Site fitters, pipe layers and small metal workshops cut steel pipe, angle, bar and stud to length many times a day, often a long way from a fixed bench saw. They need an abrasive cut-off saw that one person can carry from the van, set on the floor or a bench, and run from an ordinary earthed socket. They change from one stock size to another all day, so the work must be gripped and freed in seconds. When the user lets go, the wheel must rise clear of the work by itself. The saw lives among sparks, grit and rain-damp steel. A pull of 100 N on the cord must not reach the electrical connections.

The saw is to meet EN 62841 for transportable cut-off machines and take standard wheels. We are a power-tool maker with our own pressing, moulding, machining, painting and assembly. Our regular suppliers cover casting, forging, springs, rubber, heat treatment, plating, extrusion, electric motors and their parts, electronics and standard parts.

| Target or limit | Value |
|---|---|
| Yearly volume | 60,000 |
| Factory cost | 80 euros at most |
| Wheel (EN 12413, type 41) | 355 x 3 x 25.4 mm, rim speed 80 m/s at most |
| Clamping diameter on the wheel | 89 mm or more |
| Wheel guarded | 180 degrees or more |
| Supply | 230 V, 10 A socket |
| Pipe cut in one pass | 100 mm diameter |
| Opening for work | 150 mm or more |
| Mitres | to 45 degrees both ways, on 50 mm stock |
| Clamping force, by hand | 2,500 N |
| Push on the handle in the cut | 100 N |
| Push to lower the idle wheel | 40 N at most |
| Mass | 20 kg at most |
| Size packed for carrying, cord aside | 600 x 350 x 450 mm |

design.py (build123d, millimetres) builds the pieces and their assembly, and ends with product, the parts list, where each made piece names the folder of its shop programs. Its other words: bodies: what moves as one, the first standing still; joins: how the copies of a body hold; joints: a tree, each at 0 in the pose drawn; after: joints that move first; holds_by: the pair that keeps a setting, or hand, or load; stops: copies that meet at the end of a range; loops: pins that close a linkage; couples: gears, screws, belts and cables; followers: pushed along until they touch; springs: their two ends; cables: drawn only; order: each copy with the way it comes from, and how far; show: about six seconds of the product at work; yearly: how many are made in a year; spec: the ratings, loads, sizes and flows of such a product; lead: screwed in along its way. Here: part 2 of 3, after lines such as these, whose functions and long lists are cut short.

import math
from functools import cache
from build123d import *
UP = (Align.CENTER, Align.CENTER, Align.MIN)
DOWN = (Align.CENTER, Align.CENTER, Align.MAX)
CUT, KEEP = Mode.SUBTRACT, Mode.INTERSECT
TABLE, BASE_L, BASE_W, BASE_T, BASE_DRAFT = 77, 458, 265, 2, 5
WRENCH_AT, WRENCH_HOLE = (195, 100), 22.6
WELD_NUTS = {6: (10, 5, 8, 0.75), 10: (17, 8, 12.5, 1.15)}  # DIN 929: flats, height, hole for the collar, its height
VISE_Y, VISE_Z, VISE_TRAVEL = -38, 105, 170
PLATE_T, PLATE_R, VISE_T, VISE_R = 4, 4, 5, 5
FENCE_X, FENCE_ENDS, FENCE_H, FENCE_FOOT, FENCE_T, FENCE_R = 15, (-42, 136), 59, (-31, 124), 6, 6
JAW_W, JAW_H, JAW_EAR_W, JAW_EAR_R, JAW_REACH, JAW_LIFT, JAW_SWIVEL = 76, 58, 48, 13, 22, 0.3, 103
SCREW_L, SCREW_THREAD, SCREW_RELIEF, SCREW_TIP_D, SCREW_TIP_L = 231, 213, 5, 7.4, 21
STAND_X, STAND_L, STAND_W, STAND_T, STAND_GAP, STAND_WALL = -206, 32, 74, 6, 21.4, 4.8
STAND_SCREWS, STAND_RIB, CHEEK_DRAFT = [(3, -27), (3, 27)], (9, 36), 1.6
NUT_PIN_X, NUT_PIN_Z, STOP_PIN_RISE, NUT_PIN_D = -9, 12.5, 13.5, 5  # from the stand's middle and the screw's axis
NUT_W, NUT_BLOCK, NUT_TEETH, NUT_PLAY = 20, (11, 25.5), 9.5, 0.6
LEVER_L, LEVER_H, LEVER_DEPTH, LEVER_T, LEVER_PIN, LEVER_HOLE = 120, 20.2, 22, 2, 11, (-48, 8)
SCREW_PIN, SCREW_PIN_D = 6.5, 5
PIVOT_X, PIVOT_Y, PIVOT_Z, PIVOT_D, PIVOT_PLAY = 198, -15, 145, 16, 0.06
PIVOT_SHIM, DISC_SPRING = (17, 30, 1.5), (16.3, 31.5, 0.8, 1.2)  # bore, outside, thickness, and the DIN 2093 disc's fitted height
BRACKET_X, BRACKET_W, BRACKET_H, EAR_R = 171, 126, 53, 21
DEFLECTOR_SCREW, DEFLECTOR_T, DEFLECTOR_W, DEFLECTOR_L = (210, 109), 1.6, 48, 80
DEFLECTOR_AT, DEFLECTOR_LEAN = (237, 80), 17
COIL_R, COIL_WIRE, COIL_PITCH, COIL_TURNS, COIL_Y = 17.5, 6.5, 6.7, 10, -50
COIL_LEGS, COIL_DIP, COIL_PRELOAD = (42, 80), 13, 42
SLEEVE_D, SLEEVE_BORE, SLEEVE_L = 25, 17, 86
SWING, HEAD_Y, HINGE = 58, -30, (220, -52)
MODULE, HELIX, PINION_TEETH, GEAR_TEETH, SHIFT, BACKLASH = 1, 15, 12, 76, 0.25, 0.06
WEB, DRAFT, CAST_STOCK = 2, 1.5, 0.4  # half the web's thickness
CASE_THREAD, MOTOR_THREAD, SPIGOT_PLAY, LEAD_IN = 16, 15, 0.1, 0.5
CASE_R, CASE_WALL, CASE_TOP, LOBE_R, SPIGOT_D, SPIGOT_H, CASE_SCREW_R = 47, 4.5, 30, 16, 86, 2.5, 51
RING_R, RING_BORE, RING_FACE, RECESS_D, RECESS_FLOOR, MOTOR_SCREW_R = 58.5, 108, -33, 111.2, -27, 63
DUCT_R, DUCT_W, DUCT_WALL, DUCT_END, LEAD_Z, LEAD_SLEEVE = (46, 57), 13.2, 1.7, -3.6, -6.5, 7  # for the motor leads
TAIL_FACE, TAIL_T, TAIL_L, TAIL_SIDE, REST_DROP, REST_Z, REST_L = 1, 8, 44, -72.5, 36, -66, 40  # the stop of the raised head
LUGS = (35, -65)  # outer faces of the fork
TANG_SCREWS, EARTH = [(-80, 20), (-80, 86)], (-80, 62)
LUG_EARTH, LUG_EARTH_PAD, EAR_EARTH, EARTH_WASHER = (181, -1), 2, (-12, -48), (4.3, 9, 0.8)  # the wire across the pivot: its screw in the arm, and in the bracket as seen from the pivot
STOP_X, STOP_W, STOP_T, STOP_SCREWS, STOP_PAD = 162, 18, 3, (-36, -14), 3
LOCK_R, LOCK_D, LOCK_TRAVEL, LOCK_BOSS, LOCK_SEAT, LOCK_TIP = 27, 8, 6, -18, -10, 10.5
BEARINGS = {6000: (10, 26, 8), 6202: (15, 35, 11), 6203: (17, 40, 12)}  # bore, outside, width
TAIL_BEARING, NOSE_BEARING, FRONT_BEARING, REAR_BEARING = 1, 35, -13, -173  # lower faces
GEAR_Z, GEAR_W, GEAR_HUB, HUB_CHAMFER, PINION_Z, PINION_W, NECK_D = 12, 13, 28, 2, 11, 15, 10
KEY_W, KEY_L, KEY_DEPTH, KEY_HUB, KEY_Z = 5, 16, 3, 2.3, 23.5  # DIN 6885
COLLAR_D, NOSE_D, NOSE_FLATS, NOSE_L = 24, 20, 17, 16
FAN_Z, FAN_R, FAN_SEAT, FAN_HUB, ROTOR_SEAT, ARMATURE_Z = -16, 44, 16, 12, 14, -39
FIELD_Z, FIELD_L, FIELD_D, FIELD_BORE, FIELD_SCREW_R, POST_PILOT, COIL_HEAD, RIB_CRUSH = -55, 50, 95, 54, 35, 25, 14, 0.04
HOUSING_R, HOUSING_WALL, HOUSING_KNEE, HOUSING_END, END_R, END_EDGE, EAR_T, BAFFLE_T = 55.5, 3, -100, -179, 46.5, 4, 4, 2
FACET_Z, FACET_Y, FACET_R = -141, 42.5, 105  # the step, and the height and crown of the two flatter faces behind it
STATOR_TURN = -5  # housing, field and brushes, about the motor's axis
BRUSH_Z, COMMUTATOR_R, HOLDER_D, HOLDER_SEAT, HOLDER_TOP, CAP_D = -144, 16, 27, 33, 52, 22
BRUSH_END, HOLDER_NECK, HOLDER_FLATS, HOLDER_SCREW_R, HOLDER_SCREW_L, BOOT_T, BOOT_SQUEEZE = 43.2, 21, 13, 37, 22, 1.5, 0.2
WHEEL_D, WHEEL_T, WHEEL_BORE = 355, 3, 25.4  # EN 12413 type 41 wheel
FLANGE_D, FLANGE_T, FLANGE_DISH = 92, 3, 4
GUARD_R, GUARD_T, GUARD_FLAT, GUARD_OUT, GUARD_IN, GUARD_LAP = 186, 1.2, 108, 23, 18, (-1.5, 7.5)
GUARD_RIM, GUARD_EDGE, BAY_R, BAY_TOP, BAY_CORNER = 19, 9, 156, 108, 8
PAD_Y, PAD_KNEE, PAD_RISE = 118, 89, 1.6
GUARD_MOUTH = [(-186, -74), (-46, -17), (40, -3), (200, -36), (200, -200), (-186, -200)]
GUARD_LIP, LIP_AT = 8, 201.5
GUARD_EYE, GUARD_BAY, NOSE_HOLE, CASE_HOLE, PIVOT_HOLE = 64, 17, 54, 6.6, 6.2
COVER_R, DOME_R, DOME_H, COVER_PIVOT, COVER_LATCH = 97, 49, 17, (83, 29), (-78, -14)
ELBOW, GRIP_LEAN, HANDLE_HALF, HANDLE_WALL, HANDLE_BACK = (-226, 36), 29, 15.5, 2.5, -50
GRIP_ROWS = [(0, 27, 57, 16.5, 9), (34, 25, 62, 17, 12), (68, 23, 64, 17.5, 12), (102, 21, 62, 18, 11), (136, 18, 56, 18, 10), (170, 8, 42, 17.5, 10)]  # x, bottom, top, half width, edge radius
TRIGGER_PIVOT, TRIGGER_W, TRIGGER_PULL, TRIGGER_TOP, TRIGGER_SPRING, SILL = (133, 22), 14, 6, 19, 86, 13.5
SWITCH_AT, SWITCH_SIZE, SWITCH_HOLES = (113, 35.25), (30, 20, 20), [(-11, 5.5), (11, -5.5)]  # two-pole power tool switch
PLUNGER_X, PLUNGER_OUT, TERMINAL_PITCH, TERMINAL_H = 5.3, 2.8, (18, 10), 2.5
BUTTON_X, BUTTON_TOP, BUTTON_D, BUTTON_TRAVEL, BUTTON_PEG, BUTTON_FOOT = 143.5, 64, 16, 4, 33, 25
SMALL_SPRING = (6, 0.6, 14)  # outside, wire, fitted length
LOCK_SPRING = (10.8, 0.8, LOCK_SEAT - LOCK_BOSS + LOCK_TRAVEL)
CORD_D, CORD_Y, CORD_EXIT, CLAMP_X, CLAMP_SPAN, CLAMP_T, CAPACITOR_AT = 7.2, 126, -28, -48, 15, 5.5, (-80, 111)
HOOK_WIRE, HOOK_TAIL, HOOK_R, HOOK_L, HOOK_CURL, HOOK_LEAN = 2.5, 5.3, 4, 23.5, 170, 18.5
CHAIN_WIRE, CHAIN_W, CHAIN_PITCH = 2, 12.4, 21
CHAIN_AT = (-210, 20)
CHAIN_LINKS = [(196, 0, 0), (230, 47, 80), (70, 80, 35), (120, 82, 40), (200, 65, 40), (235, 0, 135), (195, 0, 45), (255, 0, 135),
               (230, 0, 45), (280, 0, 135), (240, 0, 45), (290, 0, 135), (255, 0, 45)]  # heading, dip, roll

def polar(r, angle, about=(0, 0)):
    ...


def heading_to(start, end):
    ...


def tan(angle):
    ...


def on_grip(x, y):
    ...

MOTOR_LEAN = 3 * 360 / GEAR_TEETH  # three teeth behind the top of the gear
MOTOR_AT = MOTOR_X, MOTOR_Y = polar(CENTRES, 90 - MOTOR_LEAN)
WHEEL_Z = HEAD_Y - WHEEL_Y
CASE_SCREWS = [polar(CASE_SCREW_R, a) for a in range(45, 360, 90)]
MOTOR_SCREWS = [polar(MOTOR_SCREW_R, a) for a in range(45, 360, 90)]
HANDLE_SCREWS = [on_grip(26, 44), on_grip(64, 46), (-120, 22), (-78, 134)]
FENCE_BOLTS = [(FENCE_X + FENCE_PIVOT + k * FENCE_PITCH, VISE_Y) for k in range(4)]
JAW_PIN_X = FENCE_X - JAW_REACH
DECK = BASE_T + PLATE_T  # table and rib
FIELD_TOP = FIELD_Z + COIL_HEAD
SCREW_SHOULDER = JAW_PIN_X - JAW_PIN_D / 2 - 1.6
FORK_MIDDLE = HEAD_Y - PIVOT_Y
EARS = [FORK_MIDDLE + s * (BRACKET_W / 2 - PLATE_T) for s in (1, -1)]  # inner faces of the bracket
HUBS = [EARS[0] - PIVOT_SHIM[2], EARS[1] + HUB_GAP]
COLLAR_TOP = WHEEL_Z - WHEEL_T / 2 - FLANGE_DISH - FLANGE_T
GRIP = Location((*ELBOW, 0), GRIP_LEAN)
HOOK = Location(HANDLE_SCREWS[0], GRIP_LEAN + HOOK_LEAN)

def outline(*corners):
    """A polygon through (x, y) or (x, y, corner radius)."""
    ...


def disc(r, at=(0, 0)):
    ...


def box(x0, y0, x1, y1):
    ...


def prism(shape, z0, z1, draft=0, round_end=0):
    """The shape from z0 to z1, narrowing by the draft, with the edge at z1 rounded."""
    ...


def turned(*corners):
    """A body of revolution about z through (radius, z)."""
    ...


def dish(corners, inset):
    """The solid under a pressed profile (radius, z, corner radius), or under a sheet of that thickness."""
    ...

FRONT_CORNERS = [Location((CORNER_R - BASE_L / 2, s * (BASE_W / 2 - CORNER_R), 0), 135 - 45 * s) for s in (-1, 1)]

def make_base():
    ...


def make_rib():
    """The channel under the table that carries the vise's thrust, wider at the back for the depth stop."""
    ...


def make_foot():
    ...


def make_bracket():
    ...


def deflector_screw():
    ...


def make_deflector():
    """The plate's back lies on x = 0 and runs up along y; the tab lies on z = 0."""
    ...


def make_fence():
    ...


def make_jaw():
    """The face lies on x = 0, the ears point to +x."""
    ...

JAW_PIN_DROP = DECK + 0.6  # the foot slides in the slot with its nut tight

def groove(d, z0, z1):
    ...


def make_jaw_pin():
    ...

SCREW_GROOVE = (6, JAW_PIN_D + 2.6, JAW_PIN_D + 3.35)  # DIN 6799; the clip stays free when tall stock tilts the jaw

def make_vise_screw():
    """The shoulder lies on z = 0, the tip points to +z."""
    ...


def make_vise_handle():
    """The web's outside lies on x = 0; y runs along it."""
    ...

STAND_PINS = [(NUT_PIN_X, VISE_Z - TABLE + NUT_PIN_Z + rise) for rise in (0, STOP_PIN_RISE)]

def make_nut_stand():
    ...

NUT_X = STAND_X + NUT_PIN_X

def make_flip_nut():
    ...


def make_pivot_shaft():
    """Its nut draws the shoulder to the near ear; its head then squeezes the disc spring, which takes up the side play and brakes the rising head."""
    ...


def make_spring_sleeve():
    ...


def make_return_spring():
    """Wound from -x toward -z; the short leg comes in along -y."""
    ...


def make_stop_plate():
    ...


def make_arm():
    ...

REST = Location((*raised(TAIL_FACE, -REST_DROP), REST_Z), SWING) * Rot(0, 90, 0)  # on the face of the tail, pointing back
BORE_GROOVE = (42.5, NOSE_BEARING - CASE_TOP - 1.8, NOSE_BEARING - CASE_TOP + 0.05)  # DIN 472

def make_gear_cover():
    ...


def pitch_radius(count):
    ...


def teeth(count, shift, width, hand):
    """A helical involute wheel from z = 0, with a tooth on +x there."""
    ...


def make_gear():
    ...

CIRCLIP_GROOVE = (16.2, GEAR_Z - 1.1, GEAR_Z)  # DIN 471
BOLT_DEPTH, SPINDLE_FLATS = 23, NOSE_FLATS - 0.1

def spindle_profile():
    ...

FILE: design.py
def make_spindle():
    with BuildPart() as spindle:
        add(turned(*spindle_profile()))
        add(groove(*CIRCLIP_GROOVE), mode=CUT)
        with Locations((0, 0, COLLAR_TOP)):
            with GridLocations(SPINDLE_FLATS + 5, 0, 2, 1):
                Box(5, NOSE_D, NOSE_L, align=UP, mode=CUT)
        with Locations((0, 0, COLLAR_TOP + NOSE_L)):
            Cylinder(5, BOLT_DEPTH, align=DOWN, mode=CUT)  # M10
        with BuildSketch(Plane.YZ.offset(BEARINGS[6203][0] / 2 - KEY_DEPTH)):
            with Locations((0, KEY_Z)):
                SlotOverall(KEY_L, KEY_W, rotation=90)
        extrude(amount=2 * KEY_DEPTH, mode=CUT)
    return spindle.part

def motor_shaft_profile():
    """From the rear end to the pinion."""
    rear, rotor, fan, front, step = 5.003, ROTOR_SEAT / 2 + 0.015, FAN_SEAT / 2 + 0.02, 7.503, FAN_Z - FAN_HUB  # bearing seats k5; knurled for armature and fan
    return [(0, REAR_BEARING), (rear - 0.5, REAR_BEARING), (rear, REAR_BEARING + 0.5), (rear, REAR_BEARING + 8), (rotor - 0.5, REAR_BEARING + 8), (rotor, REAR_BEARING + 9),
            (rotor, ARMATURE_Z), (fan - 0.2, ARMATURE_Z), (fan - 0.2, step - 1), (fan, step), (fan, FAN_Z), (9.5, FAN_Z), (9.5, FRONT_BEARING), (front, FRONT_BEARING),
            (front, -WEB - LEAD_IN), (front - LEAD_IN, -WEB), (NECK_D / 2, -WEB), (NECK_D / 2, PINION_Z), (0, PINION_Z)]


def make_motor_shaft():
    with BuildPart() as shaft:
        add(turned(*motor_shaft_profile()))
        add(teeth(PINION_TEETH, SHIFT, PINION_W, 1).moved(Pos(0, 0, PINION_Z)))
    return shaft.part


LOCK_HEAD = LOCK_BOSS - LOCK_TRAVEL
LOCK_GROOVE = (6, WEB - 0.05, WEB + 0.7)  # DIN 6799
SEAL_GROOVE = (6.3, LOCK_SEAT + 1.6, LOCK_SEAT + 3)  # O-ring 6 x 1


def lock_pin_profile():
    r = LOCK_D / 2 - 0.07
    return [(0, LOCK_HEAD - 3), (6.5, LOCK_HEAD - 3), (7.5, LOCK_HEAD - 2), (7.5, LOCK_HEAD), (r, LOCK_HEAD), (r, LOCK_TIP - 0.8), (r - 0.6, LOCK_TIP), (0, LOCK_TIP)]


def make_lock_pin():
    with BuildPart() as pin:
        add(turned(*lock_pin_profile()))
        add([groove(*LOCK_GROOVE), groove(*SEAL_GROOVE)], mode=CUT)
    return pin.part


def coil_spring(outside, wire, length):
    return prism(disc(outside / 2) - disc(outside / 2 - wire), 0, length)


def make_lock_spring():
    return coil_spring(*LOCK_SPRING)


def make_handle_spring():
    return coil_spring(*SMALL_SPRING)


# ---- Motor ----

def fan_moulding():
    with BuildPart() as fan:
        Cylinder(FAN_R, 2, align=UP)
        add(prism(disc(FAN_SEAT / 2 + 3), 0, FAN_HUB, 1))
        blade = prism(box(FAN_SEAT / 2 + 2, -1, FAN_R - 1, 1), 2, 10, 1.5)  # runs into the hub and ribs the disc
        with PolarLocations(0, 17):
            add(blade)
        add(prism(disc(FAN_SEAT / 2 - 0.2), FAN_HUB, 0, 1), mode=CUT)
    return fan.part


def make_fan():
    return fan_moulding() - prism(disc(FAN_SEAT / 2), 0, FAN_HUB)


BAFFLE_CONE, GATE_FLAT = [(35, 0), (30, 6), (30, 7)], 0.8


def duct_section(inset):
    return box(DUCT_R[0] + inset, inset - DUCT_W / 2, DUCT_R[1] - inset, DUCT_W / 2 - inset)


def duct_bore():
    return prism(duct_section(DUCT_WALL), BAFFLE_T, RECESS_FLOOR - DUCT_END, DRAFT)


def make_baffle():
    """Its duct takes the motor leads past the fan, and fills their window in the arm."""
    end, mouth = RECESS_FLOOR - DUCT_END, RECESS_FLOOR - LEAD_Z + LEAD_SLEEVE / 2
    with BuildPart() as baffle:
        add(turned(*BAFFLE_CONE, (32, 7), (36, BAFFLE_T), (HOUSING_R, BAFFLE_T), (HOUSING_R, 0)))
        add(prism(box(-HOUSING_R, -15, GATE_FLAT - HOUSING_R, 15), 0, BAFFLE_T), mode=CUT)  # keeps the gate's scar off the seat
        add([prism(duct_section(0), 0, BAFFLE_T), prism(duct_section(0), 0, end, 2)])
        add(duct_bore(), mode=CUT)
        add(prism(box(DUCT_R[1] - 5, -LEAD_SLEEVE / 2, DUCT_R[1] + 5, LEAD_SLEEVE / 2), end, mouth, 2), mode=CUT)  # grips the leads' sleeve
    return baffle.part


HOUSING_MOUTH = RECESS_FLOOR - BAFFLE_T
VENTS = [(s * x, 0, length) for s in (-1, 1) for x, length in ((21, 54), (27, 46))] + [(s * 12, k * 26, 16) for s in (-1, 1) for k in (-1, 1)]  # x, y, length


def housing_form(inset):
    """A barrel that tapers behind the field, and steps down to two flatter faces at its end."""
    end, knee = HOUSING_END + inset, HOUSING_R + (HOUSING_KNEE - HOUSING_MOUTH) * tan(1)
    with BuildPart() as cup:
        add(turned((0, HOUSING_MOUTH), (HOUSING_R - inset, HOUSING_MOUTH), (knee - inset, HOUSING_KNEE, 200), (END_R - inset, end, END_EDGE - inset), (0, end)))
        for s in (-1, 1):
            crown = prism(disc(FACET_R - inset, (0, s * (FACET_Y - FACET_R))), FACET_Z + inset, end - 0.5, DRAFT, END_EDGE - inset)
            add(prism(box(-HOUSING_R, 0, HOUSING_R, s * HOUSING_R), FACET_Z + inset, end - 1) - crown, mode=CUT)
    return cup.part


def holder_neck(play=0):
    """Its flats keep a brush holder from turning."""
    return disc(HOLDER_NECK / 2 + play) & box(-HOLDER_NECK, -HOLDER_FLATS / 2 - play, HOLDER_NECK, HOLDER_FLATS / 2 + play)


def holder_pocket(end):
    """The seat of a brush holder, along z."""
    return prism(disc(HOLDER_D / 2 + 0.1), HOLDER_SEAT, end) + prism(holder_neck(0.1), HOLDER_SEAT - 4, HOLDER_SEAT)


def post_hollows():
    """Cored from outside: the posts for the field's screws, and the pilots of the screws that lock the brush holders."""
    posts = [prism(disc(3.4, (0, s * FIELD_SCREW_R)), HOUSING_END, FIELD_Z - FIELD_L - POST_PILOT - HOUSING_WALL, 0.7) for s in (-1, 1)]
    return posts + [prism(disc(1.55, (s * HOLDER_SCREW_R, 0)), HOUSING_END, BRUSH_Z - HOLDER_D / 2 + 1, 0.5) for s in (-1, 1)]


BOOT_SEAT = BEARINGS[6000][1] / 2 + BOOT_T - BOOT_SQUEEZE

def make_motor_housing():
    floor, seat = HOUSING_END + HOUSING_WALL, FIELD_Z - FIELD_L
    with BuildPart() as housing:
        add(housing_form(0))
        ear = outline((HOUSING_R - 2, -9), (MOTOR_SCREW_R + 6, -5, 5), (MOTOR_SCREW_R + 6, 5, 5), (HOUSING_R - 2, 9))
        ear = prism(ear, RING_FACE, RING_FACE - EAR_T, 2) - prism(disc(2.8, (MOTOR_SCREW_R, 0)), RING_FACE, RING_FACE - EAR_T, 1)
        with PolarLocations(0, 4, 45 - STATOR_TURN):
            add(ear)
        add(prism(box(-5, HOUSING_R - 2, 5, HOUSING_R + 1), RING_FACE, RING_FACE - EAR_T, 1))  # pad for the gate
        across = [Location((0, 0, BRUSH_Z), (0, a, 0)) for a in (90, -90)]
        for place in across:
            add(prism(disc(HOLDER_D / 2 + 3.5), HOLDER_TOP - 10, HOLDER_TOP + 0.5, 5, 1).moved(place))
        add(housing_form(HOUSING_WALL), mode=CUT)
        add(prism(disc(BOOT_SEAT + 3), floor, REAR_BEARING + 9, 1))
        grip = FIELD_D / 2 - RIB_CRUSH
        with BuildPart(mode=Mode.PRIVATE) as ribs:  # they grip the whole length of the field, which seats on their shoulders
            with PolarLocations(0, 4, 45):
                add(prism(box(grip - 4.5, -1.9, HOUSING_R, 1.9), floor, FIELD_Z + 2, 0.5))
            add(turned((0, seat), (grip, seat), (grip, FIELD_Z - 1), (grip + 1.5, FIELD_Z + 2), (0, FIELD_Z + 2)), mode=CUT)
            add(housing_form(HOUSING_WALL / 2), mode=KEEP)
        add(ribs.part)
        for s in (-1, 1):
            post = (0, s * FIELD_SCREW_R)
            add(prism(disc(5.6, post), floor, seat, 0.5))
            add(prism(disc(2, post), seat, seat - POST_PILOT, 0.5), mode=CUT)
            wall = outline((s * (HOLDER_SEAT - 3), -15), (s * (HOLDER_SEAT + 0.2), -15), (s * (HOLDER_SEAT + 0.2), 15), (s * (HOLDER_SEAT - 3), 15))
            add(prism(wall, floor, BRUSH_Z + 13.5, 0.5))
            add(prism(disc(4.2, (s * HOLDER_SCREW_R, 0)), floor, BRUSH_Z - HOLDER_D / 2 + 2, 0.5))
        add([holder_pocket(HOLDER_TOP + 1).moved(place) for place in across] + post_hollows(), mode=CUT)
        add(prism(disc(BOOT_SEAT), REAR_BEARING + 9, REAR_BEARING - BOOT_T), mode=CUT)
        add(prism(disc(10), REAR_BEARING - BOOT_T, floor, 2), mode=CUT)
        with BuildSketch(Plane.XY.offset(HOUSING_END)):  # air inlets
            for x, y, length in VENTS:
                with Locations((x, y)):
                    SlotOverall(length, 4, rotation=90)
        extrude(amount=HOUSING_WALL, mode=CUT)
    return housing.part


def boot_hollow():
    _, outside, width = BEARINGS[6000]
    return turned((0, -BOOT_T), (10.5, -BOOT_T), (10.5, 0), (outside / 2 - BOOT_SQUEEZE, 0), (outside / 2 - BOOT_SQUEEZE, width), (0, width))


def make_bearing_boot():
    """The rubber cup that is squeezed between the rear bearing and the housing."""
    _, outside, width = BEARINGS[6000]
    return prism(disc(outside / 2 + BOOT_T), width, -BOOT_T, round_end=1) - boot_hollow()


# ---- Wheel and guard ----

def flange_form(inset):
    top, edge = FLANGE_DISH + FLANGE_T, FLANGE_D / 2
    return dish([(19, top, 10), (34, FLANGE_T, 8), (edge + 10, FLANGE_T), (edge + 10, -10)], inset)


def flange_hole():
    return disc(NOSE_D / 2 + 0.1) & outline(*[(s * (NOSE_FLATS / 2 + 0.1), k * NOSE_D) for s, k in ((1, 1), (-1, 1), (-1, -1), (1, -1))])


def make_flange():
    with BuildPart() as flange:
        add(flange_form(0))
        add(flange_form(FLANGE_T), mode=CUT)
        add(prism(disc(FLANGE_D / 2) - flange_hole(), 0, 10), mode=KEEP)
    return flange.part


CENTRE_RING = (WHEEL_BORE / 2 - 0.04, NOSE_D / 2 + 0.02, WHEEL_T / 2 + FLANGE_DISH - 0.5)  # radii and half length


def make_centre_ring():
    r, bore, half = CENTRE_RING
    return prism(disc(r) - disc(bore), -half, half)


def outer_guard_form(inset):
    grow, pad_top = inset * tan(20), GUARD_OUT - 0.1  # the centre cover swings over the pad
    with BuildPart() as guard:
        add(dish([(COVER_R + 3, GUARD_OUT, 20), (PAD_Y, pad_top - PAD_RISE, 40), (GUARD_R, GUARD_RIM, GUARD_EDGE), (GUARD_R, GUARD_LAP[0] - 10)], inset))
        with BuildSketch() as pad:  # raised panel: it runs out in the rim, at the back in a slanting step
            add(outline((-200, PAD_Y), (PAD_KNEE, PAD_Y, 8), polar(120, 45, (PAD_KNEE, PAD_Y)), (-200, 205)))
            if inset:
                offset(amount=-grow)
        crown = dish([(PAD_Y, pad_top, 20), (GUARD_R - 0.5, GUARD_RIM + PAD_RISE, GUARD_EDGE + 4), (GUARD_R - 0.5, 0)], inset)
        add(prism(pad.sketch, GUARD_RIM - 4 - inset, GUARD_OUT + 3 - inset, 30) & crown)
        with BuildSketch() as bays:  # two sunk panels
            add((disc(BAY_R - BAY_CORNER) - disc(GUARD_FLAT - 3 + BAY_CORNER)) & box(-200, -80, 200, BAY_TOP - BAY_CORNER))
            offset(amount=BAY_CORNER + grow)
        add(prism(bays.sketch, GUARD_OUT + 0.5 - inset, GUARD_BAY - inset, 45), mode=CUT)
        with BuildSketch() as lip:  # the rim flares out at the front of the mouth
            add(outline((-20, 6), (-12, -15), (GUARD_LIP + 4, 4, 6), (GUARD_LIP - 2, 16, 6), (-20, 16)).moved(Location(polar(GUARD_R, LIP_AT), LIP_AT)))
            if inset:
                offset(amount=-inset)
        add(prism(lip.sketch, GUARD_LAP[0] - 10 + inset, 14 - inset, round_end=4 - inset))
    return guard.part


OUTER_GUARD_HOLES = [(*COVER_PIVOT, 6.4), (*COVER_LATCH, 8.7), (130.5, -12, 3)]


def make_outer_guard():
    with BuildPart() as guard:
        add(outer_guard_form(0))
        add(outer_guard_form(GUARD_T), mode=CUT)
        with BuildSketch(Plane.XY.offset(GUARD_LAP[0])):
            Circle(GUARD_R + GUARD_LIP + 1)
            add([outline(*GUARD_MOUTH), disc(GUARD_EYE), *[disc(d / 2, (x, y)) for x, y, d in OUTER_GUARD_HOLES]], mode=CUT)
        extrude(amount=40, mode=KEEP)
    return guard.part


def inner_guard_form(inset):
    """Its z points away from the wheel."""
    return dish([(GUARD_FLAT, GUARD_IN, 20), (GUARD_R - GUARD_T, 8, 6.5), (GUARD_R - GUARD_T, -GUARD_LAP[1] - 10)], inset)


def make_inner_guard():
    with BuildPart() as guard:
        add(inner_guard_form(0))
        add(inner_guard_form(GUARD_T), mode=CUT)
        with BuildSketch(Plane.XY.offset(-GUARD_LAP[1])):
            Circle(GUARD_R)
            add(outline(*[(-x, y) for x, y in GUARD_MOUTH]), mode=CUT)
            RectangleRounded(88, 88, 8)
            add([disc(NOSE_HOLE / 2), *[disc(CASE_HOLE / 2, at) for at in CASE_SCREWS]], mode=CUT)
        extrude(amount=40, mode=KEEP)
    return guard.part


def centre_cover_form(inset):
    with BuildPart() as cover:
        add(dish([(DOME_R - 7, DOME_H + GUARD_T, 3), (DOME_R, GUARD_T, 2), (COVER_R + 15, GUARD_T), (COVER_R + 15, -10)], inset))
        arrow = outline(polar(76, 158), polar(82, 160), polar(68, 177), polar(60, 156), polar(65, 157), (*polar(67, 143), 55), polar(65, 129), polar(76, 131), (*polar(78, 144), 65))
        add(prism(arrow, GUARD_T - inset, GUARD_T + 0.5 - inset))  # the way that the wheel turns
    return cover.part


def make_centre_cover():
    with BuildPart() as cover:
        add(centre_cover_form(0))
        add(centre_cover_form(GUARD_T), mode=CUT)
        with BuildSketch():
            Circle(COVER_R)
            add(outline((-100, -37), (-71, -27, 20), (-30, -26), (44, -8), (62, -6, 4), (78, -12, 3), (104, 16), (104, -100), (-100, -100)), mode=CUT)
            Circle(DOME_R - 9)
            with Locations(COVER_PIVOT):
                Circle(PIVOT_HOLE / 2, mode=CUT)
            with BuildLine(mode=Mode.PRIVATE):
                swing = CenterArc(COVER_PIVOT, math.dist(COVER_PIVOT, COVER_LATCH), heading_to(COVER_PIVOT, COVER_LATCH), 8)
            SlotArc(swing, 6.6, mode=CUT)  # slips under the wing screw
            with Locations(Location(polar(COVER_R, 156), 156)):
                RectangleRounded(5, 18, 2, mode=CUT)
        extrude(amount=2 * DOME_H, mode=KEEP)
    return cover.part


# ---- Handle ----

def grip_form(inset):
    """Half the grip, lofted through its rows."""
    with BuildPart() as grip:
        for x, y0, y1, half, r in GRIP_ROWS:
            y0, y1, half, lean = y0 + inset, y1 - inset, half - inset, 1
            with BuildSketch(Plane.YZ.offset(x)):
                add(outline((y0, -2), (y1, -2), (y1 - lean, half, r - inset), (y0 + lean, half, r - inset)))
        loft()
        add(prism(box(abs(inset) + 0.01, -10, GRIP_ROWS[-1][0] - abs(inset) - 0.01, 80), -2, 20, DRAFT), mode=KEEP)
        if not inset:
            ends = grip.faces().sort_by(Axis.X)
            chamfer([e for e in ends[0].edges() + ends[-1].edges() if e.center().Z > -1], 1.5)
    return grip.part.moved(GRIP)


def loop_form(inset):
    """Half the strut, foot and switch case."""
    with BuildSketch() as loop:
        add(outline((*on_grip(1, 0), 6), (HANDLE_BACK, -2, 8), (HANDLE_BACK, 110, 4), (CORD_EXIT, 110, 6), (CORD_EXIT, 141, 6), (-100, 149, 40), (*on_grip(71, 50), 6), (*on_grip(74, SILL), 4), (*on_grip(128, SILL), 10),
                    (-100, 96, 14), (-100, 31, 12), (*on_grip(13.5, 5), 5), (*on_grip(14.5, 48), 5), (*on_grip(1, 48), 5)))
        if inset:
            offset(amount=-inset)
    return prism(loop.sketch, -1, HANDLE_HALF - inset, DRAFT, 4 - inset)


@cache
def handle_parts(screwed):
    """Outside and inside of a handle half, with the parting on z = 0; screwed: the half that takes the screws' heads."""
    hook = outline((-3, 3), (1, 3), (11, 27, 4), (11, 45, 2), (-3, 45))
    with BuildPart() as outside:
        add([grip_form(0), loop_form(0)])
        with BuildPart(mode=Mode.PRIVATE) as ribs:  # grip ribs and the raised panel over them
            for y0, y1, x1 in ((30, 27, 66), (33, 31, 70), (36.5, 35, 74), (40, 39.5, 78)):
                add(prism(outline((27, y0), (48, (y0 + y1) / 2 + 1, 150), (x1, y1), (x1, y1 + 1.4), (48, (y0 + y1) / 2 + 2.4, 150), (27, y0 + 1.4)).moved(GRIP), 0, 20))
            add(prism(outline((34, 43), (92, 43, 2), (92, 50, 2), (60, 52), (55, 47), (45, 51), (34, 46)).moved(GRIP), 0, 20))
            add(grip_form(-0.5), mode=KEEP)
        add(ribs.part)
        if screwed:
            add([prism(disc(3.9, at), 20, 5, 1) for at in HANDLE_SCREWS + TANG_SCREWS], mode=CUT)
        split(bisect_by=Plane.XY)
    with BuildPart() as inside:
        add([grip_form(HANDLE_WALL), loop_form(HANDLE_WALL)])
        add(prism(outline((-3, 0), (3, 1.3), (13.3, 25), (13.3, 47.3), (-3, 47.3)).moved(GRIP), -3, 20, -1), mode=CUT)
        add(prism(hook.moved(GRIP), -1, HANDLE_HALF - 3, DRAFT))
        add(prism(box(80.5, SILL - 2, 131, SILL + 4).moved(GRIP), -1, TRIGGER_W / 2 + 0.4, 1))
        add(prism(box(BUTTON_X - 4.8, 48, BUTTON_X + 4.8, 58).moved(GRIP), -1, 2.3))
        add(prism(box(HANDLE_BACK - 6, 7.8, HANDLE_BACK + 2, 97.2), -1, WEB))
        if screwed:
            add(prism(box(HANDLE_BACK - 6, MOTOR_Y - LEAD_SLEEVE / 2, HANDLE_BACK + 2, MOTOR_Y + LEAD_SLEEVE / 2), -1, LEAD_SLEEVE / 2 - LEAD_Z, 2))  # grips the sleeve of the motor leads
        with Locations(Location((CORD_EXIT, CORD_Y, 0), (0, 90, 0))):
            Cylinder(6, 8)
        posts = []  # shape, level of its end
        for at in HANDLE_SCREWS:
            posts += [(disc(3.9, at), 0)] + [(disc(5.9, at), HOOK_WIRE / 2 + 0.1)] * screwed
        for at in TANG_SCREWS:
            posts += [(disc(6, at), WEB), (disc(3.8, at), 0.3)]
        posts.append((box(-16, -HOOK_TAIL - 2.8, -10.5, -HOOK_TAIL + 2.8).moved(HOOK), 0))  # bears the chain hook
        peg, stop = (BUTTON_X + 1, BUTTON_PEG), polar(38, 180 - TRIGGER_PULL, polar(TRIGGER_TOP + 2 - TRIGGER_PIVOT[1], 90 - TRIGGER_PULL, TRIGGER_PIVOT))
        on = [(disc(2.3, TRIGGER_PIVOT), 0), *[(box(-5, -1, 5, 1).moved(Location(TRIGGER_PIVOT, a)), TRIGGER_W / 2 + 0.3) for a in (0, 90)]]
        on += [(disc(1.5, peg), 0), (disc(2.6, peg) + box(0, -1, 7, 1).moved(Location(peg)), 2.3)]  # guides the button
        on += [(disc(2, stop), 0), (box(-1, 0, 1, 9).moved(Location(stop)), 3.5)]  # stops the trigger
        for x, y in SWITCH_HOLES:
            at = (SWITCH_AT[0] + x, SWITCH_AT[1] + y)
            on += [(disc(2.6, at), SWITCH_SIZE[2] / 2 + 0.05), (disc(1.5, at), 5)]
        for x, y, way in ((TRIGGER_SPRING, TRIGGER_TOP - 2 + SMALL_SPRING[2], 1), (BUTTON_X, BUTTON_FOOT - SMALL_SPRING[2], -1)):  # spring pockets
            cup = box(x - 5.2, y + 2 * way, x + 5.2, y - 5 * way)
            on += [(cup - box(x - 3.3, y, x + 3.3, y - 6 * way), 0), (box(x - 4, y - 3 * way, x + 4, y - 5 * way), 3.3)]
        posts += [(shape.moved(GRIP), z) for shape, z in on]
        x, y = CAPACITOR_AT
        posts += [(box(x - 11, y - 6.2, x + 11, y + 6.2) - box(x - 9.2, y - 4.4, x + 9.2, y + 4.4), 3), (box(x - 1, y - 5, x + 1, y + 5), 7.1)]
        if screwed:
            posts += [(disc(3.7, (CLAMP_X, CORD_Y + s * CLAMP_SPAN / 2)), 0) for s in (-1, 1)] + [(box(CLAMP_X - 1, CORD_Y - 5, CLAMP_X + 1, CORD_Y + 5), CORD_D / 2 - 0.5)]
        add([prism(shape, z, 20, -0.6) for shape, z in posts], mode=CUT)
        with Locations(HOOK * Location((-14, -HOOK_TAIL, 0), (0, 90, 0))):
            Cylinder(HOOK_WIRE / 2 + 0.1, 10)
        pilots = [(CLAMP_X, CORD_Y + s * CLAMP_SPAN / 2) for s in (-1, 1)] if screwed else HANDLE_SCREWS + TANG_SCREWS
        add([prism(disc(1.45, at), -1, 12.5, 0.5) for at in pilots] + [prism(disc(2, at), -1, 5, 1) for at in HANDLE_SCREWS + TANG_SCREWS if screwed])
    return outside.part, inside.part


def make_right_handle():
    outside, inside = handle_parts(False)
    return outside - inside


def make_left_handle():
    outside, inside = handle_parts(True)
    return mirror(outside - inside, Plane.XY)


def make_chain_hook():
    """Its tail lies round the boss of the first handle screw."""
    with BuildPart() as hook:
        with BuildLine() as wire:
            CenterArc((0, 0), HOOK_TAIL, 90, -180)
            Line((0, -HOOK_TAIL), (-HOOK_L, -HOOK_TAIL))
            CenterArc((-HOOK_L, HOOK_R - HOOK_TAIL), HOOK_R, -90, -HOOK_CURL)
        with BuildSketch(Plane(wire.line @ 0, z_dir=wire.line % 0)):
            Circle(HOOK_WIRE / 2)
        sweep()
    return hook.part


def trigger_hollows():
    pocket = outline((83.8, 14.8, 1), (84.5, 5.2, 1), (102, 11.2, 50), (122.5, 11.2, 1.5), (124.5, 17, 1.5), (93, 17, 1.5), (91, 14.8))
    return [prism(pocket, 0, TRIGGER_W - 2.2, 1), prism(disc(2.6, TRIGGER_PIVOT), 0, TRIGGER_W, 0.5)]


def make_trigger():
    """In the grip's axes, with its open side on z = 0."""
    px, top, nose, pad = TRIGGER_PIVOT[0], TRIGGER_TOP, BUTTON_X - 4.8, SWITCH_AT[0] - PLUNGER_X
    side = outline((78, SILL + HANDLE_WALL + 0.2), (81.5, SILL + HANDLE_WALL + 0.2), (82.5, 2, 3), (102, 9, 50), (124, 9, 4), (128, 17, 2), (nose - 0.5, 17, 3), (nose - 2, 41.5), (nose, 42), (nose, 45, 0.8), (px + 0.3, 45, 1), (px + 0.3, 30),
                   (px - 2.5, 27), (px - 8, top + 0.5), (pad + 4, top), (pad + 3, top + 2.7), (pad - 3, top + 2.7), (pad - 4, top), (TRIGGER_SPRING + 3.5, top), (TRIGGER_SPRING + 3.5, top - 2),
                   (TRIGGER_SPRING - 3.5, top - 2), (TRIGGER_SPRING - 3.5, top), (78, top))
    with BuildPart() as trigger:
        add(prism(side, 0, TRIGGER_W, 0.6))
        add(trigger_hollows(), mode=CUT)
    return trigger.part


def make_lock_off_button():
    """Along y, as in the grip."""
    with BuildPart() as button:
        with BuildSketch():  # stem with the gate for the trigger's nose
            add(outline((-4.5, BUTTON_FOOT), (-2, BUTTON_FOOT), (-1.5, BUTTON_FOOT - 3), (1.5, BUTTON_FOOT - 3), (2, BUTTON_FOOT), (4.5, BUTTON_FOOT), (4.5, BUTTON_TOP - 2), (-4.5, BUTTON_TOP - 2),
                        (-4.5, 49.5), (-1.5, 49.5), (-1.5, 44.6), (-4.5, 44.6)))
            with Locations((1, BUTTON_PEG + BUTTON_TRAVEL / 2)):
                SlotOverall(BUTTON_TRAVEL + 3.1, 3.3, rotation=90, mode=CUT)
        extrude(amount=2, both=True)
        with Locations(Location((0, BUTTON_FOOT, 0), (90, 0, 0))):
            add(prism(disc(4) - disc(2.2), 0, 4), mode=CUT)
        with Locations(Location((0, BUTTON_TOP, 0), (-90, 0, 0))):
            add(turned((0, -3.6), (BUTTON_D / 2, -3.6, 0.8), (BUTTON_D / 2, -0.8, 1.8), (3, 0), (0, 0)))
    return button.part


def make_cord_sleeve():
    bore = CORD_D / 2
    with BuildPart() as sleeve:
        with BuildSketch():
            add(outline((-6, bore), (-6, 8.5), (-HANDLE_WALL, 8.5), (-HANDLE_WALL, 6), (0, 6), (0, 8.5), (3, 8.5), (4, 7), (50, bore + 1.5), (50, bore)))
        revolve(axis=Axis.X)
    return sleeve.part


def clamp_groove():
    return prism(disc(CORD_D / 2), -5, 5).moved(Location((0, 0, -0.5), (0, 90, 0)))


def make_cord_clamp():
    with BuildPart() as clamp:
        with BuildSketch():
            SlotOverall(CLAMP_SPAN + 7.5, 7.5, rotation=90)
            with GridLocations(0, CLAMP_SPAN, 1, 2):
                Circle(1.9, mode=CUT)
        extrude(amount=CLAMP_T, taper=1)
        add(clamp_groove(), mode=CUT)
    return clamp.part


# ---- Bought parts ----

def hexagon(flats, height):
    with BuildPart() as head:
        with BuildSketch():
            RegularPolygon(flats / 2, 6, major_radius=False)
        extrude(amount=height)
        add(turned((0, 0), (flats / 2, 0), (flats * 0.6, 1), (flats * 0.6, height - 1), (flats / 2, height), (0, height)), mode=KEEP)
    return head.part


def hex_bolt(length, d=10, flats=16, head=6.4):
    """ISO 4017."""
    return hexagon(flats, head) + prism(disc(d / 2), 0, -length)


def hex_nut(d, flats, height, collar=0):
    nut = hexagon(flats, height)
    return (nut + prism(disc(flats / 2 - 0.5), height, height + collar, 15) if collar else nut) - prism(disc(d / 2), 0, height + collar)


def weld_nut(d):
    flats, height, hole, collar = WELD_NUTS[d]
    return hex_nut(d, flats, height) + washer(d, hole - 0.1, collar).moved(Pos(0, 0, -collar))


def pan_screw(d, length, head, height, point=0.5):
    with BuildPart() as screw:
        add(turned((0, -length), (max(d / 2 - point, 0.4), -length), (d / 2, point - length), (d / 2, 0), (head / 2, 0), (head / 2, 0.45 * height), (0.4 * head, 0.8 * height), (0.28 * head, height), (0, height)))
        with Locations((0, 0, height)):
            with PolarLocations(0, 2, angular_range=180):
                Box(0.5 * head, 0.11 * head, 0.6 * height, align=DOWN, mode=CUT)
    return screw.part


def washer(bore, outside, t):
    return prism(disc(outside / 2) - disc(bore / 2), 0, t)


def open_ring(bore, outside, t, gap):
    """E-clip or circlip."""
    return washer(bore, outside, t) - prism(outline((0, -gap / 2), (outside, -gap / 2), (outside, gap / 2), (0, gap / 2)), 0, t)


SPRING_WASHERS = {4: (4.1, 7.6, 0.9), 5: (5.1, 9.2, 1.2), 6: (6.1, 11.8, 1.6), 10: (10.2, 18.1, 2.2)}  # DIN 127 B: bore, outside, thickness


def spring_washer(d):
    return open_ring(*SPRING_WASHERS[d], 0.4)


def disc_spring():
    bore, outside, t, height = DISC_SPRING
    return turned((outside / 2, 0), (outside / 2, t), (bore / 2, height), (bore / 2, height - t))


def spring_pin(d, length):
    return open_ring(0.6 * d, d, length, 0.12 * d).moved(Pos(0, 0, -length))


def bearing(number):
    bore, outside, width = BEARINGS[number]
    race = bore + 0.32 * (outside - bore)
    return washer(bore, race, width), washer(race + 0.2, outside, width)


def wing_screw():
    """DIN 316 M6 x 10."""
    with BuildPart() as screw:
        add(turned((0, -10), (3, -10), (3, 0), (6.5, 0), (5.5, 8), (0, 8)))
        with BuildSketch(Plane.XZ):
            add([disc(5.5, (11, 11.5)), outline((3, 1.5), (13.5, 6.6), (6.3, 14.3), (3, 7))])
            mirror(about=Plane.YZ)
        extrude(amount=1.6, both=True)
    return screw.part

def socket_wrench():
    with BuildPart() as wrench:
        add(turned((0, 15), (8.5, 15), (8.5, -12), (10.9, -16), (10.9, -30), (0, -30)))
        add(hexagon(18, 15))
        add(prism(disc(7.5), 15, 10, 15), mode=CUT)
        with BuildSketch(Plane.XY.offset(-30)):
            RegularPolygon(8.1, 6, major_radius=False)  # for the wheel bolt and the fence bolts
        extrude(amount=12, mode=CUT)
        with Locations((30, 0, 5)):
            Cylinder(5, 135, rotation=(0, -90, 0), align=UP)
    return wrench.part


def chain():
    """Links of round wire, from their screw down to the floor."""
    at, links = Vector(*polar(4.1, CHAIN_LINKS[0][0] + 180), CHAIN_WIRE / 2), []
    for heading, dip, roll in CHAIN_LINKS:
        place = Location(at) * Rot(0, 0, heading) * Rot(0, dip, 0) * Rot(roll, 0, 0)
        with BuildPart() as link:
            with BuildSketch(mode=Mode.PRIVATE) as loop:
                SlotOverall(CHAIN_PITCH + CHAIN_WIRE, CHAIN_W - CHAIN_WIRE)
            with BuildSketch(Plane(loop.wire() @ 0, z_dir=loop.wire() % 0)):
                Circle(CHAIN_WIRE / 2)
            sweep(path=loop.wire())
        links.append(link.part.solid().moved(place * Pos(CHAIN_PITCH / 2, 0, 0)))
        at = (place * Pos(CHAIN_PITCH - 0.8, 0, 0)).position
    return Part(links)


def field():
    with BuildPart() as stator:
        with BuildSketch():
            Circle(FIELD_D / 2)
            Rectangle(FIELD_D - 10, FIELD_D, mode=KEEP)
            Circle(FIELD_BORE / 2, mode=CUT)
            with GridLocations(0, 2 * FIELD_SCREW_R, 1, 2):
                Circle(2.6, mode=CUT)
        extrude(amount=-FIELD_L)
        with BuildSketch(Plane.XY.offset(COIL_HEAD)):  # heads of the two coils
            Circle(41)
            Circle(FIELD_BORE / 2 + 2, mode=CUT)
            Rectangle(24, FIELD_D, mode=CUT)
        extrude(amount=-FIELD_L - 2 * COIL_HEAD)
    return stator.part


def armature():
    r, bore, end = FIELD_BORE / 2 - 0.5, ROTOR_SEAT / 2, FIELD_Z - FIELD_L
    return turned((bore, ARMATURE_Z), (r - 3, ARMATURE_Z, 8), (r - 3, FIELD_Z), (r, FIELD_Z), (r, end), (r - 3, end), (r - 3, end - 15, 8), (COMMUTATOR_R - 4, end - 15),
                  (COMMUTATOR_R - 4, BRUSH_Z + 11), (COMMUTATOR_R, BRUSH_Z + 11), (COMMUTATOR_R, BRUSH_Z - 11), (bore, BRUSH_Z - 11))


def brush_holder():
    with BuildPart() as holder:
        add([prism(holder_neck(), COMMUTATOR_R + 2, HOLDER_SEAT), prism(disc(HOLDER_D / 2), HOLDER_SEAT, HOLDER_TOP)])
        add(prism(disc(CAP_D / 2), BRUSH_END - 0.6, HOLDER_TOP), mode=CUT)
        Box(17.1, 7.1, HOLDER_TOP, align=UP, mode=CUT)
    return holder.part


def brush():
    with BuildPart() as carbon:
        with Locations((0, 0, BRUSH_END - 10.6)):
            Box(17, 7, 17, align=DOWN)
            add(coil_spring(6.4, 0.6, 10))
        Cylinder(COMMUTATOR_R, 20, rotation=(0, 90, 0), mode=CUT)
        with Locations((0, 0, BRUSH_END)):
            Box(18.5, 8.5, 0.6, align=DOWN)
    return carbon.part


def brush_cap():
    with BuildPart() as cap:
        add(prism(disc(CAP_D / 2), BRUSH_END, HOLDER_TOP, round_end=0.8))
        with Locations((0, 0, HOLDER_TOP)):
            Box(2, 14, 4, mode=CUT)
    return cap.part


PLUNGER = Location((PLUNGER_X, SWITCH_SIZE[1] / 2 + PLUNGER_OUT, 0), (-90, 0, 0))


def power_switch():
    """Body with four screw terminals, and plunger."""
    with BuildPart() as body:
        Box(*SWITCH_SIZE)
        with Locations(*SWITCH_HOLES):
            Cylinder(1.55, SWITCH_SIZE[2], mode=CUT)
        with Locations(PLUNGER):
            Cylinder(2.6, 9, align=DOWN, mode=CUT)
        with BuildSketch(Plane.XZ.offset(SWITCH_SIZE[1] / 2)):
            with GridLocations(*TERMINAL_PITCH, 2, 2):
                Circle(3)
        extrude(amount=TERMINAL_H)
    return body.part, prism(disc(2.5), -6, 0, round_end=1.5).moved(PLUNGER)


def ring_terminal():
    with BuildPart() as terminal:
        add(prism(disc(4) + outline((0, -1.4), (8, -1.4), (8, 1.4), (0, 1.4)) - disc(2.15), 0, 0.75))
        with Locations((7, 0, 1.65)):
            Cylinder(2.15, 10, rotation=(0, 90, 0), align=UP)
    return terminal.part


def plug():
    """CEE 7/7."""
    with BuildPart() as body:
        add(turned((0, 0), (18.4, 0), (18.4, 17.5), (19.75, 17.5), (19.75, 21), (7, 42), (5, 62), (0, 62)))
        with GridLocations(19, 0, 2, 1):
            Cylinder(2.4, 19, align=DOWN)
    return body.part


# ---- Places ----

AXLE = Location((PIVOT_X, HEAD_Y, PIVOT_Z), (90, 0, 0))
HEAD = AXLE * Rot(0, 0, -SWING) * Pos(-HINGE[0], -HINGE[1], 0)
MOTOR, WHEEL, HAND, FLIP = HEAD * Pos(*MOTOR_AT), HEAD * Pos(0, 0, WHEEL_Z), HEAD * GRIP, Rot(0, 180, 0)
SCREW = Location((SCREW_SHOULDER, VISE_Y, VISE_Z), (0, 90, 0)) * Rot(0, 0, 90)
EAR = Location((PIVOT_X, PIVOT_Y - BRACKET_W / 2, PIVOT_Z), (90, 0, 0))
DEFLECTOR = EAR * Location((DEFLECTOR_AT[0] - PIVOT_X, DEFLECTOR_AT[1] - PIVOT_Z), DEFLECTOR_LEAN)
STAND, JAW_PIN = Pos(STAND_X, VISE_Y, TABLE), Pos(JAW_PIN_X, VISE_Y, TABLE)
COIL = AXLE * Pos(0, 0, HEAD_Y - COIL_Y) * Rot(0, 0, 90 + COIL_DIP)
STOP = HEAD * Pos(STOP_X, 0, LUGS[1] - STOP_PAD - STOP_T)
SWITCH = HAND * Location(SWITCH_AT, 180)
STATOR_AT = Location((*MOTOR_AT, 0), STATOR_TURN)
STATOR = HEAD * STATOR_AT
BRUSHES = [STATOR * Location((0, 0, BRUSH_Z), (0, a, 0)) for a in (-90, 90)]
MESH = 180 / PINION_TEETH - MOTOR_LEAN - math.degrees((GEAR_Z - PINION_Z) * tan(HELIX) / pitch_radius(PINION_TEETH))
COVER_TOP = GUARD_OUT + GUARD_T
PROTECTOR = Location((*polar(35, 145), FIELD_TOP), 55)  # on the head of the first coil
PLUG = Location((400, 150, 19.75), (0, -90, 0))
EARTHS = [place * Rot(180, 0, 0) for place in (  # seats of the earth terminals: in the handle, on the arm's lug, on the bracket
    HEAD * Location((*EARTH, -WEB - 4), 130),
    HEAD * Location((*LUG_EARTH, LUGS[1] - LUG_EARTH_PAD), heading_to(LUG_EARTH, HINGE)),
    AXLE * Location((*EAR_EARTH, EARS[1] - PLATE_T - EARTH_WASHER[2]), heading_to(EAR_EARTH, (0, 0))))]

if __name__ == "__main__":
    foot, flange, handle_spring = make_foot(), make_flange(), make_handle_spring()
    small_inner, small_outer = bearing(6000)
    front_inner, front_outer = bearing(6202)
    nose_inner, nose_outer = bearing(6203)
    switch_body, switch_plunger = power_switch()
    fence_bolt, m10_washer, m6_washer, m5_washer, wide_washer = hex_bolt(25), washer(10.5, 20, 2), washer(6.4, 12, 1.6), washer(5.3, 10, 1), washer(6.4, 18, 1.6)
    m10_spring, m6_spring, m5_spring = spring_washer(10), spring_washer(6), spring_washer(5)
    m6_screw, short_screw, m6_nut = pan_screw(6, 16, 12, 4.6), pan_screw(6, 12, 12, 4.6), hex_nut(6, 10, 5.2, 1.8)
    m8_screw, m8_nut, m10_weld_nut, nut_pin = pan_screw(8, 25, 16, 6), hex_nut(8, 13, 6.8, 2.4), weld_nut(10), spring_pin(NUT_PIN_D, 30)
    case_screw, motor_screw, field_screw, handle_screw = pan_screw(6, 35, 12, 4.6), pan_screw(5, 16, 9.5, 3.7), pan_screw(4.8, 65, 9.1, 4, 3.8), pan_screw(3.5, 16, 6.6, 2.9, 2.8)
    holder, holder_screw, carbon, cap = brush_holder(), pan_screw(3.5, HOLDER_SCREW_L, 6.6, 2.9, 2.8), brush(), brush_cap()
    earth_ring, m4_spring, m4_screw = ring_terminal(), spring_washer(4), pan_screw(4, 8, 8, 3.1)
    assembly = Compound(children=[
        Pos(0, 0, 0) * make_base(),  # Base-1
        *[corner * foot for corner in FRONT_CORNERS],  # Foot
        Pos(0, VISE_Y, TABLE - BASE_T) * make_rib(),  # Rib-1
        Pos(BRACKET_X, PIVOT_Y, TABLE) * make_bracket(),  # Bracket-1
        *[Pos(x, y, TABLE - DECK) * FLIP * m10_weld_nut for x, y in FENCE_BOLTS],  # Weld nut
        Pos(FENCE_X, VISE_Y, TABLE) * make_fence(),  # Fence-1
        *[Pos(x, y, TABLE + FENCE_T) * m10_washer for x, y in FENCE_BOLTS[:2]],  # Fence washer
        *[Pos(x, y, TABLE + FENCE_T + 2) * m10_spring for x, y in FENCE_BOLTS[:2]],  # Fence spring washer
        *[Pos(x, y, TABLE + FENCE_T + 4.2) * fence_bolt for x, y in FENCE_BOLTS[:2]],  # Fence bolt
        Location((FENCE_X, VISE_Y, TABLE + JAW_LIFT + JAW_H / 2), 180) * make_jaw(),  # Jaw-1
        JAW_PIN * make_jaw_pin(),  # Jaw pin-1
        JAW_PIN * Pos(0, 0, -JAW_PIN_DROP - 4) * washer(8.4, 23, 4),  # Slide washer-1
        JAW_PIN * Pos(0, 0, -JAW_PIN_DROP - 4) * FLIP * m8_nut,  # Slide nut-1
        SCREW * make_vise_screw(),  # Vise screw-1
        SCREW * washer(8.4, 16, 1.6),  # Thrust washer-1
        SCREW * Pos(0, 0, SCREW_GROOVE[1]) * open_ring(6, 12, 0.7, 5.2),  # Screw clip-1
        Pos(SCREW_SHOULDER - SCREW_L + SCREW_PIN - LEVER_PIN, VISE_Y, VISE_Z) * make_vise_handle(),  # Vise handle-1
        Pos(SCREW_SHOULDER - SCREW_L + SCREW_PIN, VISE_Y, VISE_Z + 10) * spring_pin(SCREW_PIN_D, 20),  # Handle pin-1
        STAND * make_nut_stand(),  # Nut stand-1
        Pos(NUT_X, VISE_Y, VISE_Z + NUT_PIN_Z) * make_flip_nut(),  # Flip nut-1
        *[Location((NUT_X, VISE_Y - s * NUT_W / 2, VISE_Z + NUT_PIN_Z), (90 * s, 0, 0)) * washer(5.3, 10, 0.5) for s in (1, -1)],  # Nut wave washer
        *[STAND * Location((x, -15, z), (90, 0, 0)) * nut_pin for x, z in STAND_PINS],  # Nut pin
        *[STAND * Pos(x, y, STAND_T) * m8_screw for x, y in STAND_SCREWS],  # Stand screw
        *[STAND * Pos(x, y, -DECK) * FLIP * m8_nut for x, y in STAND_SCREWS],  # Stand nut
        Pos(*CHAIN_AT, TABLE) * chain(),  # Chain-1
        Pos(*CHAIN_AT, TABLE + CHAIN_WIRE) * wide_washer,  # Chain washer-1
        Pos(*CHAIN_AT, TABLE + CHAIN_WIRE + 1.6) * m6_screw,  # Chain screw-1
        Location((*CHAIN_AT, TABLE - BASE_T), 90) * FLIP * m6_nut,  # Chain nut-1
        Pos(*WRENCH_AT, TABLE) * socket_wrench(),  # Wrench-1
        DEFLECTOR * make_deflector(),  # Deflector-1
        DEFLECTOR * Pos(*deflector_screw(), DEFLECTOR_T) * m6_spring,  # Deflector spring washer-1
        DEFLECTOR * Pos(*deflector_screw(), DEFLECTOR_T + 1.6) * short_screw,  # Deflector screw-1
        DEFLECTOR * Pos(*deflector_screw(), -PLATE_T) * FLIP * weld_nut(6),  # Deflector nut-1
        AXLE * Pos(0, 0, EARS[0]) * FLIP * make_pivot_shaft(),  # Pivot shaft-1
        AXLE * Pos(0, 0, HUBS[0]) * washer(*PIVOT_SHIM),  # Friction washer-1
        AXLE * Pos(0, 0, HUBS[1]) * FLIP * disc_spring(),  # Disc spring-1
        EAR * washer(10.5, 30, 2.5),  # Pivot washer-1
        EAR * Pos(0, 0, 2.5) * hex_nut(10, 16, 8.4, 3),  # Pivot nut-1
        AXLE * Pos(0, 0, FORK_MIDDLE - SLEEVE_L / 2) * make_spring_sleeve(),  # Spring sleeve-1
        COIL * make_return_spring(),  # Return spring-1
        HEAD * make_arm(),  # Arm-1
        HEAD * REST * FLIP * hex_nut(8, 13, 6.8),  # Rest nut-1
        HEAD * REST * Pos(0, 0, BRACKET_X + PLATE_T + REST_L - PIVOT_X - TAIL_FACE) * hex_bolt(REST_L, 8, 13, 5.3),  # Rest screw-1
        STOP * make_stop_plate(),  # Stop plate-1
        *[STOP * Pos(0, y, 0) * FLIP * m6_washer for y in STOP_SCREWS],  # Stop washer
        *[STOP * Pos(0, y, -1.6) * FLIP * m6_spring for y in STOP_SCREWS],  # Stop spring washer
        *[STOP * Pos(0, y, -3.2) * FLIP * m6_screw for y in STOP_SCREWS],  # Stop screw
        HEAD * Pos(0, 0, CASE_TOP) * make_gear_cover(),  # Gear cover-1
        HEAD * make_spindle(),  # Spindle-1
        HEAD * Pos(0, 0, GEAR_Z) * make_gear(),  # Gear-1
        HEAD * Location((BEARINGS[6203][0] / 2 - KEY_DEPTH, 0, KEY_Z), (0, 90, 0)) * prism(SlotOverall(KEY_L, KEY_W), 0, KEY_W),  # Key-1
        HEAD * Pos(0, 0, GEAR_Z - 1) * open_ring(16.2, 21, 1, 3.3),  # Circlip-1
        *[place * small_inner for place in (HEAD * Pos(0, 0, TAIL_BEARING), MOTOR * Pos(0, 0, REAR_BEARING))],  # Small bearing inner
        *[place * small_outer for place in (HEAD * Pos(0, 0, TAIL_BEARING), MOTOR * Pos(0, 0, REAR_BEARING))],  # Small bearing outer
        HEAD * Pos(0, 0, NOSE_BEARING) * nose_inner,  # Nose bearing inner-1
        HEAD * Pos(0, 0, NOSE_BEARING) * nose_outer,  # Nose bearing outer-1
        HEAD * Pos(0, 0, NOSE_BEARING - 1.75) * open_ring(34.7, BORE_GROOVE[0], 1.75, 7),  # Bore circlip-1
        MOTOR * Pos(0, 0, FRONT_BEARING) * front_inner,  # Front bearing inner-1
        MOTOR * Pos(0, 0, FRONT_BEARING) * front_outer,  # Front bearing outer-1
        HEAD * Pos(0, -LOCK_R) * make_lock_pin(),  # Lock pin-1
        HEAD * Pos(0, -LOCK_R, sum(SEAL_GROOVE[1:]) / 2) * Torus(3.5, 0.5),  # Lock seal-1
        HEAD * Pos(0, -LOCK_R, LOCK_HEAD) * make_lock_spring(),  # Lock spring-1
        HEAD * Pos(0, -LOCK_R, WEB) * open_ring(6, 12, 0.7, 5.2),  # Lock clip-1
        MOTOR * Rot(0, 0, MESH) * make_motor_shaft(),  # Motor shaft-1
        MOTOR * armature(),  # Armature-1
        MOTOR * Pos(0, 0, FAN_Z) * FLIP * make_fan(),  # Fan-1
        MOTOR * Pos(0, 0, RECESS_FLOOR) * FLIP * make_baffle(),  # Baffle-1
        STATOR * Pos(0, 0, FIELD_Z) * field(),  # Field-1
        *[STATOR * Pos(0, s * FIELD_SCREW_R, FIELD_Z) * field_screw for s in (-1, 1)],  # Field screw
        MOTOR * PROTECTOR * Box(20, 7, 4, align=UP),  # Overload protector-1
        STATOR * make_motor_housing(),  # Motor housing-1
        MOTOR * Pos(0, 0, REAR_BEARING) * make_bearing_boot(),  # Bearing boot-1
        *[MOTOR * Pos(x, y, RING_FACE - EAR_T) * FLIP * m5_washer for x, y in MOTOR_SCREWS],  # Motor washer
        *[MOTOR * Pos(x, y, RING_FACE - EAR_T - 1) * FLIP * m5_spring for x, y in MOTOR_SCREWS],  # Motor spring washer
        *[MOTOR * Pos(x, y, RING_FACE - EAR_T - 2.2) * FLIP * motor_screw for x, y in MOTOR_SCREWS],  # Motor screw
        *[place * holder for place in BRUSHES],  # Brush holder
        *[STATOR * Pos(s * HOLDER_SCREW_R, 0, BRUSH_Z - HOLDER_D / 2 - HOLDER_SCREW_L) * FLIP * holder_screw for s in (-1, 1)],  # Holder screw
        *[place * carbon for place in BRUSHES],  # Carbon brush
        *[place * cap for place in BRUSHES],  # Brush cap
        WHEEL * FLIP * make_inner_guard(),  # Inner guard-1
        WHEEL * make_outer_guard(),  # Outer guard-1
